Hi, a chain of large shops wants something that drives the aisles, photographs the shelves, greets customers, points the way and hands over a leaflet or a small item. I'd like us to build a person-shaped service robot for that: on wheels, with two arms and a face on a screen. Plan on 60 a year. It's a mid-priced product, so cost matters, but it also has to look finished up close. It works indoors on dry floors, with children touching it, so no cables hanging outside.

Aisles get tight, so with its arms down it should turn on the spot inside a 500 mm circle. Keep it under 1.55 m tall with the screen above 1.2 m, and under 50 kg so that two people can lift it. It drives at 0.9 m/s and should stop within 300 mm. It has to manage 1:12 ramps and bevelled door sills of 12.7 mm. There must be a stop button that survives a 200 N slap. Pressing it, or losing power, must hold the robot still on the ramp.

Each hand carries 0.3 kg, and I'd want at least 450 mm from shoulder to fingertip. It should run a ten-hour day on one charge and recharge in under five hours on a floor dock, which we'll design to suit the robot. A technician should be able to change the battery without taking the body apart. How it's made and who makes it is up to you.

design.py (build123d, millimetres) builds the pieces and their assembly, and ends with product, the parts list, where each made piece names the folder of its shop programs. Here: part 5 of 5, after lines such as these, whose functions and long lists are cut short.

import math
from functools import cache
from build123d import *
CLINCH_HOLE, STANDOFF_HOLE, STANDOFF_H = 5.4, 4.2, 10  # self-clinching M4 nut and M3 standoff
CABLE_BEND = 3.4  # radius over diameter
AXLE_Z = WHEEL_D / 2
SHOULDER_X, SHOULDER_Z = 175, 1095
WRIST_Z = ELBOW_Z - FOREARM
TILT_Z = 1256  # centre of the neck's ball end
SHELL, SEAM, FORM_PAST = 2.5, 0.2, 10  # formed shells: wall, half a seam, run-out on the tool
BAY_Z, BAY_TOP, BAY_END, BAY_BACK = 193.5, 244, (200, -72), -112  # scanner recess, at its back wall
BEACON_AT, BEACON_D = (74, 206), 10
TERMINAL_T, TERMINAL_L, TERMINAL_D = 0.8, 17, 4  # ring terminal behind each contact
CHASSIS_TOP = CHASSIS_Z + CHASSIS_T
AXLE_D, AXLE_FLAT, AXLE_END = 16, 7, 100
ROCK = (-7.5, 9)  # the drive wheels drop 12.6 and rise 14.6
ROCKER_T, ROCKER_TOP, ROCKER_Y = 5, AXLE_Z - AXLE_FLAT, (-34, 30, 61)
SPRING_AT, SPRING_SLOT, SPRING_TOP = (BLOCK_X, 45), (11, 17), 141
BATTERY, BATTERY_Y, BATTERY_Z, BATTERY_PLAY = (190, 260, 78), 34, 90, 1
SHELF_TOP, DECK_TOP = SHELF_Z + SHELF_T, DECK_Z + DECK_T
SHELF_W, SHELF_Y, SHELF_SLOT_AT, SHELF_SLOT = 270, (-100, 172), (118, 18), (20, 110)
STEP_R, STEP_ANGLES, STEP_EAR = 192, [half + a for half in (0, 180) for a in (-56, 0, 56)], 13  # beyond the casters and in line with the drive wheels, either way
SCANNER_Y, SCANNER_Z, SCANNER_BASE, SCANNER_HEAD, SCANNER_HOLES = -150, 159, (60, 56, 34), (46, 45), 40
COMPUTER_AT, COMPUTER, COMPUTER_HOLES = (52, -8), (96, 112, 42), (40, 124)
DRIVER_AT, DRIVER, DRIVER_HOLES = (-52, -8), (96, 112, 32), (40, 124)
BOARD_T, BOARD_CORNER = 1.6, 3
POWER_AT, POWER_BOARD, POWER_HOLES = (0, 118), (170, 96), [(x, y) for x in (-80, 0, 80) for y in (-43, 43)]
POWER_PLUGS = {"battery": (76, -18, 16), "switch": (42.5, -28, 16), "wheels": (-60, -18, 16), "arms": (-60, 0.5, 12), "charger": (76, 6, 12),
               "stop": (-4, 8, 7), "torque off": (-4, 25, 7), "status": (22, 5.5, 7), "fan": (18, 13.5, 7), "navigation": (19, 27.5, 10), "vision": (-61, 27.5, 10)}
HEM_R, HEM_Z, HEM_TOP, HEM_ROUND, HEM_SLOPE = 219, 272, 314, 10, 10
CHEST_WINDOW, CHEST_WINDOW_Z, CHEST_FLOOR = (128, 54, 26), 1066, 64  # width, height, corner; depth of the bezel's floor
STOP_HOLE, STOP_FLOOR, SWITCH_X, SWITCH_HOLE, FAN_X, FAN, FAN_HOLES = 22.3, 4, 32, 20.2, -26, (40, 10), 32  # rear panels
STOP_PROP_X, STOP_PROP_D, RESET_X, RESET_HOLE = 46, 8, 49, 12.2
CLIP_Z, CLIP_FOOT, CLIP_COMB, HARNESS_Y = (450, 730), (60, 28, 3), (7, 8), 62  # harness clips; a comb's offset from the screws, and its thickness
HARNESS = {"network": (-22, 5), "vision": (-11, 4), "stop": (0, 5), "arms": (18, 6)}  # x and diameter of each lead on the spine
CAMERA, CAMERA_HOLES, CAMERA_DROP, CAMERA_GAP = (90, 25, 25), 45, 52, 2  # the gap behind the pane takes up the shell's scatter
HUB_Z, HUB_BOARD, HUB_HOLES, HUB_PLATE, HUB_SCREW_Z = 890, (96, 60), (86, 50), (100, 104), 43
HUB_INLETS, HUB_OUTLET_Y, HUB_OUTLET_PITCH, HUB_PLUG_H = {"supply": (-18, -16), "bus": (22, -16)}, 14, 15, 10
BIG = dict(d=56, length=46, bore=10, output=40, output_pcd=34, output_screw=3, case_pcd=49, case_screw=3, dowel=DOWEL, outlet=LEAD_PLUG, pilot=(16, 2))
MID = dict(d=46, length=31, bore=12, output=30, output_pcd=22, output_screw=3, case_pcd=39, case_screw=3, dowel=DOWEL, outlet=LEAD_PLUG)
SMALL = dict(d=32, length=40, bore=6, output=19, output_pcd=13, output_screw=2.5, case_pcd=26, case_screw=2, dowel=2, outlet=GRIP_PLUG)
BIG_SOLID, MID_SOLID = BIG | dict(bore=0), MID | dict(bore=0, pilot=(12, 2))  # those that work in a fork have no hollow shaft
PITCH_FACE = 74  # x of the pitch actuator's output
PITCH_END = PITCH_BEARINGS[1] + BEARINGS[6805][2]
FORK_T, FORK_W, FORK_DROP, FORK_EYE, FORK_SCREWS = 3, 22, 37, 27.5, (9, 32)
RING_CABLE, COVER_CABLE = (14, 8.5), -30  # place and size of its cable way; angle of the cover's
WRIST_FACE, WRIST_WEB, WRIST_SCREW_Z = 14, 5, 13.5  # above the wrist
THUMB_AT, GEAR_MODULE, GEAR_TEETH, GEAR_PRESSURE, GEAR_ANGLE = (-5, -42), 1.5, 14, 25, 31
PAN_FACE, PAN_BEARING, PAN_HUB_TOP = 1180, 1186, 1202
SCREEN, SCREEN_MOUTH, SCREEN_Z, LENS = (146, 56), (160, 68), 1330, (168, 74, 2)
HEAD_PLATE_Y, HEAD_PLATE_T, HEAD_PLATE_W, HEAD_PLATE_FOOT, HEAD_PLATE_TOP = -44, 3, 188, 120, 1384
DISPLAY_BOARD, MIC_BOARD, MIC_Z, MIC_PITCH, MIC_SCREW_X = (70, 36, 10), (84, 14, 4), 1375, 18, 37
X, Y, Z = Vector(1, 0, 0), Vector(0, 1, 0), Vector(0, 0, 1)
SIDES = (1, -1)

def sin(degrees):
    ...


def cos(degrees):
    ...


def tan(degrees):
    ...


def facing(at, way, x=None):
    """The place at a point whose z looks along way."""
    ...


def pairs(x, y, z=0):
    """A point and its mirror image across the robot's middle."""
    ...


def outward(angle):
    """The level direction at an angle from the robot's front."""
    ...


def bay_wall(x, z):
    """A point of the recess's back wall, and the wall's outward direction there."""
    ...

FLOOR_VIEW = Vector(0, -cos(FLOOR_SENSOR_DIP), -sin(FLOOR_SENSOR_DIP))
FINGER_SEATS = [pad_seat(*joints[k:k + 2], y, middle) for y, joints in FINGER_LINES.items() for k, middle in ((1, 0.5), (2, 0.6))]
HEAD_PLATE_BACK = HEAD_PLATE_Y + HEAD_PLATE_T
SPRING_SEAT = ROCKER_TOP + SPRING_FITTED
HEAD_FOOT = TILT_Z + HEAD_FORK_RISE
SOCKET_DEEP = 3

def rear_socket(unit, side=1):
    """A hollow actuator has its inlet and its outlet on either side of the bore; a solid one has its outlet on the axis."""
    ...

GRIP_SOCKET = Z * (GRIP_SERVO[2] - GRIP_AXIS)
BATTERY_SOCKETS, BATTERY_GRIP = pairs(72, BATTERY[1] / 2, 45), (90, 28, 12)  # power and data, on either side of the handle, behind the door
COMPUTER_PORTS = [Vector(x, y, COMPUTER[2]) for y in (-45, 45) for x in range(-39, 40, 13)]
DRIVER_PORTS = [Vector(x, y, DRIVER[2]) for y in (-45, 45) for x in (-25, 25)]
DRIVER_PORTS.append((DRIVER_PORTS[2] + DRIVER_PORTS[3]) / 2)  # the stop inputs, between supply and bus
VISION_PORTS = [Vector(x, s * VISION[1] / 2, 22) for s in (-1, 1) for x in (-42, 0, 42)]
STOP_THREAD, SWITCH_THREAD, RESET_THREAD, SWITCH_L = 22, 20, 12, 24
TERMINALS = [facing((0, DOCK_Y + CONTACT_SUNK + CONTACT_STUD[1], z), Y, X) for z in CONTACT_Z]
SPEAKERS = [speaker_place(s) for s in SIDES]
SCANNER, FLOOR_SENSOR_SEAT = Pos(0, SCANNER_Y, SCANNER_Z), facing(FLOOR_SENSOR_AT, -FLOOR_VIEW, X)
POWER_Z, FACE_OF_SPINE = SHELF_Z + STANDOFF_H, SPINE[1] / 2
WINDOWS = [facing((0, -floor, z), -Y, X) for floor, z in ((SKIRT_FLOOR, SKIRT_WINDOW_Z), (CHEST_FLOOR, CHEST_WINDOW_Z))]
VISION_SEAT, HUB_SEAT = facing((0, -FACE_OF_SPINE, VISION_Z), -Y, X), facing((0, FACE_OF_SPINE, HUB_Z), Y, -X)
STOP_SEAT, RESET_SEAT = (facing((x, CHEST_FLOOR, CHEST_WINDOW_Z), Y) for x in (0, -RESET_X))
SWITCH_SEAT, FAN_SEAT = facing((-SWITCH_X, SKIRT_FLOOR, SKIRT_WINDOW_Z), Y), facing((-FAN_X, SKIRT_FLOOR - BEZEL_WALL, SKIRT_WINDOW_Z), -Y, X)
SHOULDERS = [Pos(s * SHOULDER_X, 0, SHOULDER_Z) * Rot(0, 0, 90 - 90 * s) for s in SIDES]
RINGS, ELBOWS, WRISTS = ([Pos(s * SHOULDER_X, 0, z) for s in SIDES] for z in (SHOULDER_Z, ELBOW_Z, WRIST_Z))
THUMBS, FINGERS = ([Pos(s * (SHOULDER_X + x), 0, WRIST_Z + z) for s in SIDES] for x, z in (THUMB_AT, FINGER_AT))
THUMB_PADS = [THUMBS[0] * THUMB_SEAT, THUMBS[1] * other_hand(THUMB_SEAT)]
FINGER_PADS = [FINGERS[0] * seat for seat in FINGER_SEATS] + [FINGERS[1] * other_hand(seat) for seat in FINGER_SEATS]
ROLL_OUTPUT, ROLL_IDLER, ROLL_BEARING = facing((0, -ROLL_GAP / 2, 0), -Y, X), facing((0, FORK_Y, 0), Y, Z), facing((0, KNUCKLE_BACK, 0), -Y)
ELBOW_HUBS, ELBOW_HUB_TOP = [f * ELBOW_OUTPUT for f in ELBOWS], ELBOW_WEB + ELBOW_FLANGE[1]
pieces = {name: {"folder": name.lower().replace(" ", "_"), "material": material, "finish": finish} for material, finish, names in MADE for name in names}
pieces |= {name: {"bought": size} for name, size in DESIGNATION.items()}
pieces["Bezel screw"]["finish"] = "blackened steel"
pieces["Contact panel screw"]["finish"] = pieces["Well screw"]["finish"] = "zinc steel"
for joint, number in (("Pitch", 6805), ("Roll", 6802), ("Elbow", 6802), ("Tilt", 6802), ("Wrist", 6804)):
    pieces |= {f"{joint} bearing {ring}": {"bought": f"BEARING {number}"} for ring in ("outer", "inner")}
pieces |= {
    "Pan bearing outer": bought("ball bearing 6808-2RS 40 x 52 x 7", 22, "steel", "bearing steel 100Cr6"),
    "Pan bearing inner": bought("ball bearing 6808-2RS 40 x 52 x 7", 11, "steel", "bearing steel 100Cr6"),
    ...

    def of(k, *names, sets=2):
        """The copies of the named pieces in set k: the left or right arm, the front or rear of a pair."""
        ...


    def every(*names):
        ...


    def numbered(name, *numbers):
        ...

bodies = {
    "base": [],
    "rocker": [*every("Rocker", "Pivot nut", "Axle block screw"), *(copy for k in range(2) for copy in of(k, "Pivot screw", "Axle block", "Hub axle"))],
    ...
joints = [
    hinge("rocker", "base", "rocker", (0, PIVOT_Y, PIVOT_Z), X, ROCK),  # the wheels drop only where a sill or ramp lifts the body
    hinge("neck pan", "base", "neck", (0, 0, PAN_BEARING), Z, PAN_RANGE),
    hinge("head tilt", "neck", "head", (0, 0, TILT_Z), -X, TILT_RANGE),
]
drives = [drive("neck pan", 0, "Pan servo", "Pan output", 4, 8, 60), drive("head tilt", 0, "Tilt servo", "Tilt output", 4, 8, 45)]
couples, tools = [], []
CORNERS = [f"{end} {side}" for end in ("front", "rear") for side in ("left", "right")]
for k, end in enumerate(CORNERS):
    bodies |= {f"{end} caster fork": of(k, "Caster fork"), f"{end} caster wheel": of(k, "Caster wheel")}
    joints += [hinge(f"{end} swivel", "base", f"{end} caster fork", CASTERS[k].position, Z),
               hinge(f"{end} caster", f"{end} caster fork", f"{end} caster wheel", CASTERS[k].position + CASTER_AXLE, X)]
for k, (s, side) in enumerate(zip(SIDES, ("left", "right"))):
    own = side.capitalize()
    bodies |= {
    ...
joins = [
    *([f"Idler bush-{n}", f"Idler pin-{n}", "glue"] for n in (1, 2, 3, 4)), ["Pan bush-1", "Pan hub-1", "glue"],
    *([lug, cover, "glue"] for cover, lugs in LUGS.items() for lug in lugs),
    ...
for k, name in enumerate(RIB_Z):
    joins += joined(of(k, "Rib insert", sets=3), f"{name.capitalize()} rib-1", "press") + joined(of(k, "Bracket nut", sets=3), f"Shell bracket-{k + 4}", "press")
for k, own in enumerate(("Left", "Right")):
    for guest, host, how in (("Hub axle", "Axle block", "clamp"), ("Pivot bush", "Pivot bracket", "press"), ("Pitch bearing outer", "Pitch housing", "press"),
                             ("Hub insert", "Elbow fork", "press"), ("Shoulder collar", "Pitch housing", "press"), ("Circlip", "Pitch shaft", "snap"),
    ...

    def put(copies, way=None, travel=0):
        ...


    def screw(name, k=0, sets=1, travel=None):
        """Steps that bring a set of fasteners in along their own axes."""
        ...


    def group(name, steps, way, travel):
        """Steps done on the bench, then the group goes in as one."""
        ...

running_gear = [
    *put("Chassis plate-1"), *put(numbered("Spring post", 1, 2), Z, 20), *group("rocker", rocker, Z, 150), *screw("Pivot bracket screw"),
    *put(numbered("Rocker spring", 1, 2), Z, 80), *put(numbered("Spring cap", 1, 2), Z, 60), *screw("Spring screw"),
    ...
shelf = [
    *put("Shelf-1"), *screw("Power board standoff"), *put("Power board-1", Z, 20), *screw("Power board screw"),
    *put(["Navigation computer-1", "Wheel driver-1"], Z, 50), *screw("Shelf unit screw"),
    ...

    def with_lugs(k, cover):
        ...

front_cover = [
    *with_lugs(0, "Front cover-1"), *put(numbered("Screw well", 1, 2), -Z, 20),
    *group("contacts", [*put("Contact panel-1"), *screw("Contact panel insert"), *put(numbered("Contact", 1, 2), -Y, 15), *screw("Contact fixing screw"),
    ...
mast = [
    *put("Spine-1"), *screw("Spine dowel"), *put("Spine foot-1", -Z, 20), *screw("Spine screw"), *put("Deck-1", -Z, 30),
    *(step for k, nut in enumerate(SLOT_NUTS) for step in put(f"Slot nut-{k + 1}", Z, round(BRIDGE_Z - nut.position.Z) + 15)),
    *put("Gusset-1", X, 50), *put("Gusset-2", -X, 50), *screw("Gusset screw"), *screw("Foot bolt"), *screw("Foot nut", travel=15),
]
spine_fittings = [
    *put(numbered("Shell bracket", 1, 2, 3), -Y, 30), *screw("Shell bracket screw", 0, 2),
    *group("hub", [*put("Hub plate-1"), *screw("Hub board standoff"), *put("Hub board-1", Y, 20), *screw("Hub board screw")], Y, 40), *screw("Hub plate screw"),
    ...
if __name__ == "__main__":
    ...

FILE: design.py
    def arm(k, s, own):
        out, drive_side, side = X * s, -Y * s, own.lower()
        one, screws = lambda *names: of(k, *names), lambda name: screw(name, k, 2)
        bearing = lambda joint, n=k + 1: [f"{joint} bearing outer-{n}", f"{joint} bearing inner-{n}"]
        lined = lambda piece, bush, n, way: [*put(of(n, piece)), *put(of(n, bush), way, 20)]
        pinned = lambda piece, pin, way: [*put(one(piece)), *put(one(pin), way, 8)]
        pads = [step for pad, seat in zip(one("Finger pad"), FINGER_PADS[k * len(FINGER_SEATS):]) for step in put(pad, seat.z_axis.direction, 3)]
        return [
            *group(f"{side} pitch module", [
                *put(one("Pitch housing")), *screws("Pitch stop"), *put(bearing("Pitch", 2 * k + 1), out, 40), *put(one("Bearing spacer"), out, 35), *put(bearing("Pitch", 2 * k + 2), out, 15),
                *group(f"{side} pitch drive", [*put(one("Pitch actuator", "Pitch output")),
                                               *group(f"{side} pitch shaft", pinned("Pitch shaft", "Pitch dowel", -out) + screws("Pitch stop pin"), out, 20),
                                               *screws("Shaft screw")], -out, 80),
                *screws("Pitch actuator screw"), *put(one("Circlip"), out, 25), *put(one("Shoulder collar"), out, 35)], out, 60),
            *screws("Pitch housing screw"),
            *group(f"{side} knuckle", [*put(one("Shoulder knuckle")), *put(bearing("Roll"), -drive_side, 10), *put(one("Roll actuator", "Roll output"), drive_side, 50),
                                       *screws("Roll actuator screw")], out, 30), *screws("Knuckle screw"),
            *group(f"{side} fork", [*put(one("Arm ring")), *put(one("Shoulder fork"), Z, 20), *screws("Fork screw")], -Z, 70),
            *group(f"{side} roll idler", lined("Idler pin", "Idler bush", k, -drive_side), -drive_side, 15), *screws("Roll idler screw"), *screws("Roll dowel"), *screws("Roll output screw"),
            *put(one("Shoulder drive cover"), drive_side, 45), *put(one("Shoulder idler cover"), -drive_side, 45), *screws("Shoulder cover screw"),
            *put(one("Shoulder cap")[:1], drive_side, 10), *put(one("Shoulder cap")[1:], -drive_side, 10),
            *put(one("Upper tube"), -Z, 25), *screws("Ring screw"),
            *group(f"{side} elbow", [
                *put(one("Elbow knuckle")), *screws("Knuckle insert"), *put(bearing("Elbow"), -X, 15), *put(one("Elbow servo", "Elbow output"), X, 40), *screws("Elbow servo screw"),
                *group(f"{side} elbow fork", [*put(one("Elbow fork")), *screws("Fork insert"), *screws("Idler insert"), *screws("Hub insert")], -Z, 75),
                *group(f"{side} elbow idler", lined("Idler pin", "Idler bush", k + 2, -X), -X, 18), *screws("Elbow idler screw"),
                *group(f"{side} elbow hub", pinned("Elbow hub", "Elbow dowel", -X), X, 15), *screws("Elbow output screw"), *screws("Elbow hub screw"),
                *put(one("Elbow cap")[:1], X, 10), *put(one("Elbow cap")[1:], -X, 10)], -Z, 25),
            *screws("Elbow tube screw"), *put(one("Forearm tube"), -Z, 25), *screws("Forearm screw"),
            *group(f"{side} hand", [
                *put(one("Wrist servo", "Wrist output")), *put(one("Wrist housing"), -Z, 15), *screws("Wrist servo screw"), *put(bearing("Wrist"), -Z, 12),
                *group(f"{side} wrist flange", [*pinned("Wrist flange", "Wrist dowel", Z), *put(one("Wrist bush"), -Z, 20)], -Z, 20), *put(f"{own} palm-1", -Z, 20), *screws("Palm screw"),
                *group(f"{side} thumb", [*put(one("Grip servo", "Grip horn")), *put(f"{own} thumb-1", -Y, 15), *screws("Thumb screw"), *put(one("Thumb pad"), THUMB_PADS[k].z_axis.direction, 10)], out, 45),
                *screws("Grip servo screw"),
                *group(f"{side} fingers", [*put(f"{own} fingers-1"), *pads], Vector(s * sin(GEAR_ANGLE), 0, -cos(GEAR_ANGLE)), 50), *screws("Finger pin"),
                *put(one("Hand back"), out, 35), *screws("Hand back screw")], -Z, 60),
            *screws("Wrist housing screw"),
        ]

    neck_and_head = [
        *group("pan module", [*put("Pan housing-1"), *screw("Pan stop"), *put(every("Pan servo", "Pan output"), -Z, 45), *screw("Pan servo screw"),
                              *put(every("Pan bearing outer", "Pan bearing inner"), Z, 12)], Z, 20),
        *screw("Pan housing screw"),
        *group("pan hub", [*put("Pan hub-1"), *screw("Pan dowel"), *put("Pan bush-1", Z, 25), *screw("Pan stop pin"), *screw("Stand dowel"), *put("Stand diamond pin-1", Z, 8)], Z, 30), *screw("Pan hub screw"),
        *group("tilt drive", [*put("Tilt stand-1"), *put(every("Tilt bearing outer", "Tilt bearing inner"), -X, 20), *put(every("Tilt servo", "Tilt output"), X, 15), *screw("Tilt servo screw")], Z, 20),
        *screw("Stand screw"), *put("Head fork-1", Z, 50), *put("Idler pin-5", -X, 15), *screw("Tilt idler screw"), *screw("Tilt dowel"), *put("Dowel keeper-1", X, 10), *screw("Tilt output screw"),
        *put("Neck sleeve-1", Z, 105), *screw("Sleeve screw"), *put("Head bracket-1", Z, 20), *screw("Head bracket screw"),
        *put("Display-1", -Y, 20), *screw("Display screw"), *put("Microphone board-1", Y, 20), *screw("Microphone screw"),
        *group("face", [*put("Head front-1"), *screw("Head insert"), *group("bezel", [*put("Face bezel-1"), *put("Face lens-1", Y, 10)], -Y, 20)], -Y, 80), *screw("Brow screw"),
        *put(numbered("Ear", 1, 2), Y, 40), *put("Head rear-1", Y, 100), *screw("Head screw", travel=80),
    ]

    def ribbed(name, k):
        return group(f"front {name.lower()} rib", [*put(f"{name} rib-1"), *screw("Rib insert", k, 3)], Y, 170)

    shells = [
        *group("chest front", [*put("Chest front-1"), *ribbed("Waist", 1), *ribbed("Chest", 2),
                               *group("chest window", [*put("Chest bezel-1"), *screw("Bezel insert", 0, 2), *put("Pane-2", -Y, 30)], Y, 100), *screw("Bezel screw", 0, 2)], -Y, 200),
        *group("skirt front", [*put("Skirt front-1"), *ribbed("Skirt", 0),
                               *group("slot liner", [*put("Slot liner-1"), *put("Floor sensor-1", -FLOOR_VIEW, 15), *screw("Floor sensor screw")], Y, 220),
                               *group("skirt window", [*put("Skirt bezel-1"), *put("Pane-1", -Y, 50)], Y, 200)], -Y, 240),
        *screw("Front shell screw"),
        *(step for k in range(3) for step in group(f"rear bracket {k + 1}", [*put(f"Shell bracket-{k + 4}"), *screw("Bracket nut", k, 3)], Y, 40)), *screw("Shell bracket screw", 1, 2),
        *group("chest rear", [*put("Chest rear-1"), *put(["Waist rib-2", "Chest rib-2"], -Y, 130),
                              *group("stop panel", [*put("Stop panel-1"), *screw("Bezel insert", 1, 2), *put("Stop button-1", Y, 50), *put("Stop button nut-1", -Y, 30),
                                                    *put("Reset button-1", Y, 50), *put("Reset button nut-1", -Y, 30)], -Y, 110),
                              *screw("Bezel screw", 1, 2)], Y, 200),
        *group("skirt rear", [*put("Skirt rear-1"), *put("Skirt rib-2", -Y, 170),
                              *group("service panel", [*put("Service panel-1"), *put("Main switch-1", Y, 70), *put("Main switch nut-1", -Y, 30), *put("Fan-1", -Y, 20), *screw("Fan screw")], -Y, 200)],
               Y, 240),
        *screw("Rear shell screw", travel=130),
    ]
    order = [
        *running_gear, *group("shelf", shelf, Z, 100), *put(numbered("Deck spacer", 1, 2, 3, 4), Z, 70), *group("mast", mast, Z, 50), *screw("Deck screw"),
        *group("front cover", front_cover, -Y, 220), *group("rear cover", with_lugs(1, "Rear cover-1"), Y, 220), *screw("Cover screw"), *screw("Well screw"),
        *put("Base rim-1", -Z, 90), *screw("Rim screw"),
        *spine_fittings, *arm(0, 1, "Left"), *arm(1, -1, "Right"), *neck_and_head, *shells,
        *put("Battery-1", Y, 320), *put("Battery strap-1", Y, 60), *screw("Strap screw"), *put("Battery door-1", Y, 60), *screw("Door screw", travel=25),
    ]

    # ============================================================ cables
    def cable(d, *way):
        """Straights, with a bend at each corner. The name of a body in the way carries the points after it."""
        body, stops = "base", []
        for item in way:
            if isinstance(item, str):
                body = item
            else:
                stops.append((body, Vector(item)))
        runs = [(b - a).normalized() for (_, a), (_, b) in zip(stops, stops[1:])]
        radius, through = CABLE_BEND * d, [(*stops[0], runs[0])]
        for (body, corner), before, after in zip(stops[1:], runs, runs[1:]):
            half = before.get_angle(after) / 2
            reach = radius * tan(half)
            middle = [(body, corner + (after - before).normalized() * radius * (1 / cos(half) - 1), (before + after).normalized())] if half > 20 else []
            bend = [(body, corner - before * reach, before), *middle, (body, corner + after * reach, after)]
            through += [stop for k, stop in enumerate(bend) if (stop[1] - (bend[k - 1] if k else through[-1])[1]).length > 0.5 or not half and not k]
        through.append((*stops[-1], runs[-1]))
        return {"d": d, "finish": "black rubber", "through": [[body, [round(v, 2) for v in at], [round(v, 3) for v in run]] for body, at, run in through]}

    def rise(at, z):
        """A lead's way from a socket that looks up."""
        return [at, Vector(at.X, at.Y, z)]

    def power(name, z):
        x, y, height = POWER_PLUGS[name]
        return rise(Vector(POWER_AT[0] + x, POWER_AT[1] + y, POWER_Z + BOARD_T + height), z)

    def computer(port, z):
        return rise(COMPUTER_PORTS[port] + Vector(*COMPUTER_AT, SHELF_TOP - SOCKET_DEEP), z)

    def driver(port, z):
        return rise(DRIVER_PORTS[port] + Vector(*DRIVER_AT, SHELF_TOP - SOCKET_DEEP), z)

    def vision(port, z):
        p = VISION_PORTS[port]
        return rise((VISION_SEAT * Pos(p - Y * math.copysign(SOCKET_DEEP, p.Y))).position, z)

    def hub(at, y):
        plug = (HUB_SEAT * Pos(*at, STANDOFF_H + BOARD_T + HUB_PLUG_H)).position
        return [plug, Vector(plug.X, y, plug.Z)]

    def hub_outlet(k, x, z):
        """From outlet k, counted outward from the middle, up the back to the shoulder bridge."""
        return [*hub((-math.copysign((k + 0.5) * HUB_OUTLET_PITCH, x), HUB_OUTLET_Y), 56), (math.copysign((k + 0.5) * HUB_OUTLET_PITCH, x), 56, 935), (x, 48, 1000), (x, 48, z)]

    def clipped(name, low, high):
        """A lead's run up the spine's back, through the harness clips."""
        return [(HARNESS[name][0], HARNESS_Y, z) for z in (low, high)]

    def over_shelf(x):
        """Between the shelf's front edge and the floor of the scanner's recess."""
        z = (SHELF_TOP + BAY_Z - SHELL) / 2
        return [(x, -114, z), (x, -87, z)]

    def within(frame, *points):
        return [(frame * Pos(p)).position for p in points]

    def on_roll(radius, angle, y):
        return Vector(radius * cos(angle), y, radius * sin(angle))

    def round_rim(start, end):
        """From one step sensor to the next, outside the caster between them."""
        first, last = (outward(a + math.copysign(1.5, b - a)) * STEP_R + Z * STEP_TOP for a, b in ((start, end), (end, start)))
        return [*rise(first, STEP_TOP + 11), *(outward(start + (end - start) * k / 4) * (STEP_R + 5) + Z * (STEP_TOP + 11) for k in (1, 2, 3)), *rise(last, STEP_TOP + 11)[::-1]]

    # Rails
    #   25.6 V battery: LiFePO4 35 Ah, 30 A fuse, main switch. The dock gives 10 A through the two contacts, a 15 A fuse and an ideal diode;
    #                   2 A of it feed the computers, and the rest puts back 31.5 Ah in 4 hours
    #   25.6 V drives:  behind two relays in series; wheels 20 A fuse, arms and neck 15 A fuse. Each relay holds itself in from this rail through
    #                   one contact of the stop button, so the rail stays off when that is released. The reset button, in series with the third
    #                   contact, charges the rail through 8.2 ohm until the relays pull in. With the rail off, the wheels' spring brakes close,
    #                   and the joint drives short their windings and let the arms sink. Both coil lines also go to the wheel driver's
    #                   safe-torque-off inputs, so that the button closes the brakes even while the wheels feed the rail on a ramp
    #   12 V 3 A, twice: step-down converters of the power board; navigation computer and fan, vision computer
    #   5 V:            from the computers' ports; 1.5 A each
    # Loads
    #   hub motors with Hall sensors, encoders and brakes, 8 A peak each: wheel driver, 6 mm leads; the driver is on the navigation computer's CAN
    #   shoulder pitch actuators, 3 A peak: own drivers and encoders, 4 mm leads (24 V and CAN) from the hub board's latching 7 A plugs
    #   shoulder roll, elbow, wrist and grip, 3, 1.5, 0.5 and 0.3 A peak: own drivers and encoders, one chain an arm, from each outlet to the next inlet
    #   neck pan and head tilt, 1.5 A peak: own drivers and encoders, 3 mm leads from the hub board, whose CAN comes from the vision computer
    #   scanner, floor sensor, two chains of three step sensors, beacon receivers, speakers: ports of the navigation computer
    #   the battery's charge, current and temperature: CAN lead to the navigation computer
    #   voltages of the dock, of the drive rail and between the relays: status lead to the navigation computer, which enables no drive if a relay has welded
    #   depth cameras, display and microphones: USB ports of the vision computer
    #   stop button, reset button, the wheel driver's safe-torque-off inputs and fan: plugs of the power board
    # Leads of arms and head are threaded with their small plug first; it passes every bore on their way.
    battery, gauge = (p + Vector(0, BATTERY_Y - SOCKET_DEEP, BATTERY_Z) for p in BATTERY_SOCKETS)
    slot, switch, stop = SHELF_SLOT_AT[0], within(SWITCH_SEAT, -Z * SWITCH_L)[0], within(STOP_SEAT, -Z * (SWITCH_L - 6))[0] - Z * (STOP_THREAD / 2 - 2)
    fan, scanner = within(FAN_SEAT, Vector(0, -FAN[0] / 2, FAN[1] / 2))[0], Vector(0, SCANNER_Y + SCANNER_BASE[1] / 2, over_shelf(0)[0][2] + 0.5)
    cameras = [within(w, Vector(CAMERA[0] / 2 - 8, s * (CAMERA[2] / 2 - 0.7), -CAMERA[1] / 2))[0] for w, s in zip(WINDOWS, SIDES)]
    STEP_TOP = CHASSIS_TOP + 12
    steps = [outward(a) * STEP_R + Z * STEP_TOP for a in (STEP_ANGLES[2] + 1, STEP_ANGLES[3] - 1)]
    reset = Vector(RESET_THREAD / 2 - 2 - RESET_X, stop.Y + 6, CHEST_WINDOW_Z)
    display = Vector(0, HEAD_PLATE_Y + DISPLAY_BOARD[2] - SOCKET_DEEP, SCREEN_Z)
    pan = rear_socket(MID) + Z * (PAN_FACE + SOCKET_DEEP)
    cables = [
        cable(7, battery, (battery.X, 186, battery.Z), (battery.X, 186, 240), *power("battery", 240)[::-1]),
        cable(3, gauge, (gauge.X, 180, gauge.Z), (gauge.X, 180, 248), (gauge.X, 80, 248), (50, 80, 248), *computer(11, 248)[::-1]),
        cable(3, *power("status", 212), *computer(10, 230)[::-1]),
        cable(3, Vector(2 - STOP_THREAD / 2, reset.Y, reset.Z), reset),
        cable(7, *power("switch", 232), (-8, 126, 250), (-8, 126, 310), (switch.X, 80, 375), (switch.X, 80, switch.Z), switch),
        cable(6, *power("wheels", 238), *driver(2, 238)[::-1]),
        cable(3, *power("torque off", 220), *driver(4, 220)[::-1]),
        cable(HARNESS["arms"][1], *power("arms", 226), (-22, 140, 240), (-22, 140, 320), *clipped("arms", 390, HUB_Z + HUB_INLETS["supply"][1]), hub(HUB_INLETS["supply"], HARNESS_Y)[0]),
        cable(4, *power("navigation", 222), *computer(9, 236)[::-1]),
        cable(HARNESS["vision"][1], *power("vision", 215), (-10, 156, 240), (-10, 156, 300), *clipped("vision", 420, 540), (-52, 34, 570), (-52, -34, 590), *vision(0, 620)[::-1]),
        cable(HARNESS["stop"][1], *power("stop", 215), (4, 138, 240), (4, 138, 320), *clipped("stop", 425, 1005), (0, stop.Y, 1035), stop),
        cable(3, *power("fan", 290), *rise(fan, 380)[::-1]),
        *(cable(3.5, *within(TERMINALS[k], *((x, 0, TERMINAL_D / 2 + 0.1) for x in (TERMINAL_L, TERMINAL_L + 12))), (118 + k * 6, -125, 98 + k * 8), (128 + k * 5, -85, 162), (128 + k * 5, 20, 162),
                (slot - 4 + k * 6, 62, 158), (slot - 4 + k * 6, 62, 224 + k * 6), *[p + Y * (k - 0.5) * 5 for p in power("charger", 224 + k * 6)[::-1]]) for k in range(2)),
        # the motor leads leave the rocker over its pivot
        *(cable(6, "rocker", (s * AXLE_END, 0, AXLE_Z), (s * 76, 0, AXLE_Z), (s * 76, -40, AXLE_Z), "base", (s * 76, -88, AXLE_Z), (s * 129, -88, AXLE_Z), (s * 129, -48, 122),
                (s * slot, -22, 148), (s * slot, -22, z), *driver(port, z)[::-1]) for s, port, z in ((1, 1, 257), (-1, 0, 235))),
        cable(3, *driver(3, 232), *computer(7, 232)[::-1]),
        cable(HARNESS["network"][1], *computer(8, 235), (20, 50, 255), (20, 50, 330), *clipped("network", 400, 505), (-52, 28, 550), (-52, -46, 565), *vision(1, 620)[::-1]),
        cable(4, scanner, (0, -84, scanner.Z), (0, -84, 236), *computer(2, 236)[::-1]),
        cable(3, *within(FLOOR_SENSOR_SEAT, Z * 12, Z * 26), (0, -95, 380), (0, -95, 250), *computer(3, 250)[::-1]),
        *(cable(2.5, *round_rim(STEP_ANGLES[k], STEP_ANGLES[k + 1])) for k in (0, 1, 3, 4)),
        cable(2.5, *rise(steps[0], 90), (84, -114, 100), *over_shelf(84), (84, -87, 230), *computer(5, 230)[::-1]),
        cable(2.5, *rise(steps[1], 240), *computer(13, 240)[::-1]),
        *(cable(2.5, *(lead := within(facing(*bay_wall(s * BEACON_AT[0], BEACON_AT[1])), -Z * 12, -Z * 23)), lead[1] + Z * 23, *computer(port, BEACON_AT[1] + 23)[::-1])
          for s, port in ((1, 4), (-1, 0))),
        *(cable(3, *within(place, -Z * 13, -Z * 34), (s * 93, -114, 158), *over_shelf(s * 93), (s * 93, -87, z), *computer(port, z)[::-1])
          for place, s, port, z in zip(SPEAKERS, SIDES, (6, 1), (231, 247))),
        cable(4, *rise(cameras[0], 458), *vision(2, 570)[::-1]),
        cable(4, *rise(cameras[1], 1010), *vision(5, 900)[::-1]),
        cable(3, *vision(3, 842), (-60, -22, 842), (-60, 52, 842), (-HUB_INLETS["bus"][0], 52, 842), *hub(HUB_INLETS["bus"], 52)[::-1]),
        cable(3, *hub_outlet(2, 36, 1128), *rise(pan, 1128)[::-1]),
        cable(3, *hub_outlet(2, -36, 1128), (-3.2, 0, 1128), (-3.2, 0, PAN_FACE - 20), "neck", (-3.2, 0, PAN_HUB_TOP + 8), (0, 0, TILT_Z - 30), (0, 0, TILT_Z - MID["d"] / 2 + SOCKET_DEEP)),
        cable(5, *vision(4, 860), (-40, -48, 940), (-40, -48, 1005), (-53, -48, 1040), (-53, -48, 1105), (1.8, -40, 1105), (1.8, 0, 1105), (1.8, 0, PAN_FACE - 20),
              "neck", (1.8, 0, PAN_HUB_TOP + 8), (6, 30, TILT_Z - 20), "head", (-10, 27, TILT_Z + 12), (0, 22, HEAD_FOOT + 12), (0, 22, SCREEN_Z), display),
        cable(2.5, "head", display + X * 24, display + Vector(24, 15, 0), (24, display.Y + 15, MIC_Z - 2), (24, HEAD_PLATE_BACK + MIC_BOARD[2], MIC_Z - 2)),
    ]
    for k, (s, side) in enumerate(zip(SIDES, ("left", "right"))):
        pitch = Vector(s * (PITCH_FACE - BIG["length"] + SOCKET_DEEP), rear_socket(BIG).Y, SHOULDER_Z)
        elbow, (wrist, grip) = ELBOWS[k].position, within(WRISTS[k] * facing((0, 0, WRIST_FACE), -Z, X + Y), *(rear_socket(SMALL, n) + Z * SOCKET_DEEP for n in SIDES))
        roll_outlet, elbow_outlet = (within(frame, rear_socket(unit) + Z * SOCKET_DEEP, rear_socket(unit) - Z * 2)
                                     for frame, unit in ((SHOULDERS[k] * ROLL_OUTPUT, BIG_SOLID), (ELBOW_HUBS[k], MID_SOLID)))
        cables += [
            cable(4, *hub_outlet(0, s * 20, 1064), (s * 14, pitch.Y, 1064), (s * 14, pitch.Y, pitch.Z), pitch),
            cable(4, *hub_outlet(1, s * 28, 1123), (s * 9, 0, 1123), (s * 9, 0, SHOULDER_Z), (s * (PITCH_FACE - 20), 0, SHOULDER_Z),
                  f"{side} shoulder", (s * PITCH_END, 0, SHOULDER_Z), (s * (SHOULDER_X - BIG["d"] / 2 + SOCKET_DEEP), 0, SHOULDER_Z)),
            # from the outlets on the axes of roll and elbow, out through the hollow idlers
            cable(2.5, f"{side} shoulder", *roll_outlet, f"{side} upper arm",
                  *within(SHOULDERS[k], Y * 36.3, on_roll(13, COVER_CABLE, 36.3), on_roll(22, COVER_CABLE, 31.4), on_roll(35.5, COVER_CABLE, 31.4), on_roll(35.5, -42, 12),
                          (RING_CABLE[0], 0, -FORK_DROP + 1.5), (RING_CABLE[0], 0, -70)), elbow + Z * 90, elbow + Z * (MID["d"] / 2 - SOCKET_DEEP)),
            cable(2.5, f"{side} upper arm", *elbow_outlet, f"{side} forearm",
                  *within(ELBOWS[k], (-27.3, 0, 0), (-27.3, 0, -15.5), (-20.5, 0, -23.5), (-20.5, 0, -36), (-12, 0, -50), (-12, 0, -70)), *rise(wrist, wrist.Z + 30)[::-1]),
            # from the wrist servo's outlet in a loop, and down its hollow shaft
            cable(2.5, f"{side} forearm", *rise(grip, WRIST_Z + 90), *within(WRISTS[k], (11, 3, 90), (11, 3, 76), (0, 0, 62), (0, 0, 32)), f"{side} hand",
                  *within(WRISTS[k], (0, 0, 0), (0, 0, -10)), *rise(THUMBS[k].position + GRIP_SOCKET - Z * SOCKET_DEEP, WRIST_Z - 16)[::-1]),
        ]
    product = {
        "name": "Retail store service robot",
        "yearly": 60,
        "pieces": pieces,
        "bodies": bodies,
        "joins": joins,
        "joints": joints,
        "stops": [{"joint": "rocker", "at": angle, "between": ["Rocker-1", stop]} for angle, stop in zip(ROCK, ("Spring post-1", "Spring cap-1"))],
        "springs": [{"copy": f"Rocker spring-{k + 1}", "from": ["rocker", [p.X, p.Y, ROCKER_TOP]], "to": ["base", [p.X, p.Y, SPRING_SEAT]]} for k, p in enumerate(pairs(*SPRING_AT))],
        "couples": couples,
        "drives": drives,
        "tools": tools,
        "rolls": {"along": [0, -1, 0], "wheels": [["left wheel", "Hub wheel-1"], ["right wheel", "Hub wheel-2"], *([f"{end} caster", f"Caster wheel-{k + 1}"] for k, end in enumerate(CORNERS))]},
        "cables": cables,
        "order": order,
        "show": [
            {"move": {"roll": 500, "neck pan": 50, "head tilt": -12}, "seconds": 1.5},
            {"move": {"roll": 900, "neck pan": -50, "head tilt": 15, "right shoulder pitch": 30, "right shoulder roll": 70, "right elbow": 15, "right forearm roll": 60, "right grip": 40}, "seconds": 1.8},
            {"move": {"neck pan": 0, "head tilt": 0, "right shoulder pitch": 25, "right shoulder roll": 5, "right elbow": 60, "right forearm roll": 0, "right grip": 7,
                      "left shoulder pitch": 100, "left shoulder roll": 15, "left elbow": 70, "left forearm roll": -80, "left grip": 40}, "seconds": 1.5},
            {"move": {"left shoulder roll": 50}, "seconds": 0.6},
            {"move": {"left shoulder roll": 15}, "seconds": 0.6},
            {"move": {f"{side} {joint}": 0 for side in ("left", "right") for joint in ("shoulder pitch", "shoulder roll", "elbow", "forearm roll", "grip")}, "seconds": 1.4},
        ],
        # The controller keeps to 0.9 m/s, or 0.6 down ramps, and speeds up at 0.6 m/s2; the tyres brake it at 2 m/s2, within 205 mm, or 250 with 50 ms of delay.
        # The floor sensor sees a drop or a foot from 300 to 900 mm ahead of the front casters. Off the dock it reverses at 0.15 m/s and stops
        # in 13 mm; the step sensors lead the casters by 30 mm or more, and the drive wheels by 107.
        # At work it takes 80 W: computers and sensors 50, relays 3, brakes 5, idle drives 7, rolling 15; 90% of 896 Wh last 10 hours.
        "spec": {"size": [2 * HEM_R, 2 * HEM_R, 1395], "grams": 40000, "volts": 25.6, "watts": 80, "run_hours": 10,
                 "loads": [*({"joint": d["joint"], "newton_metres": d["peak"]} for d in drives), {"on": "Stop button-1", "newtons": 200, "way": [0, -1, 0]}]},
    }
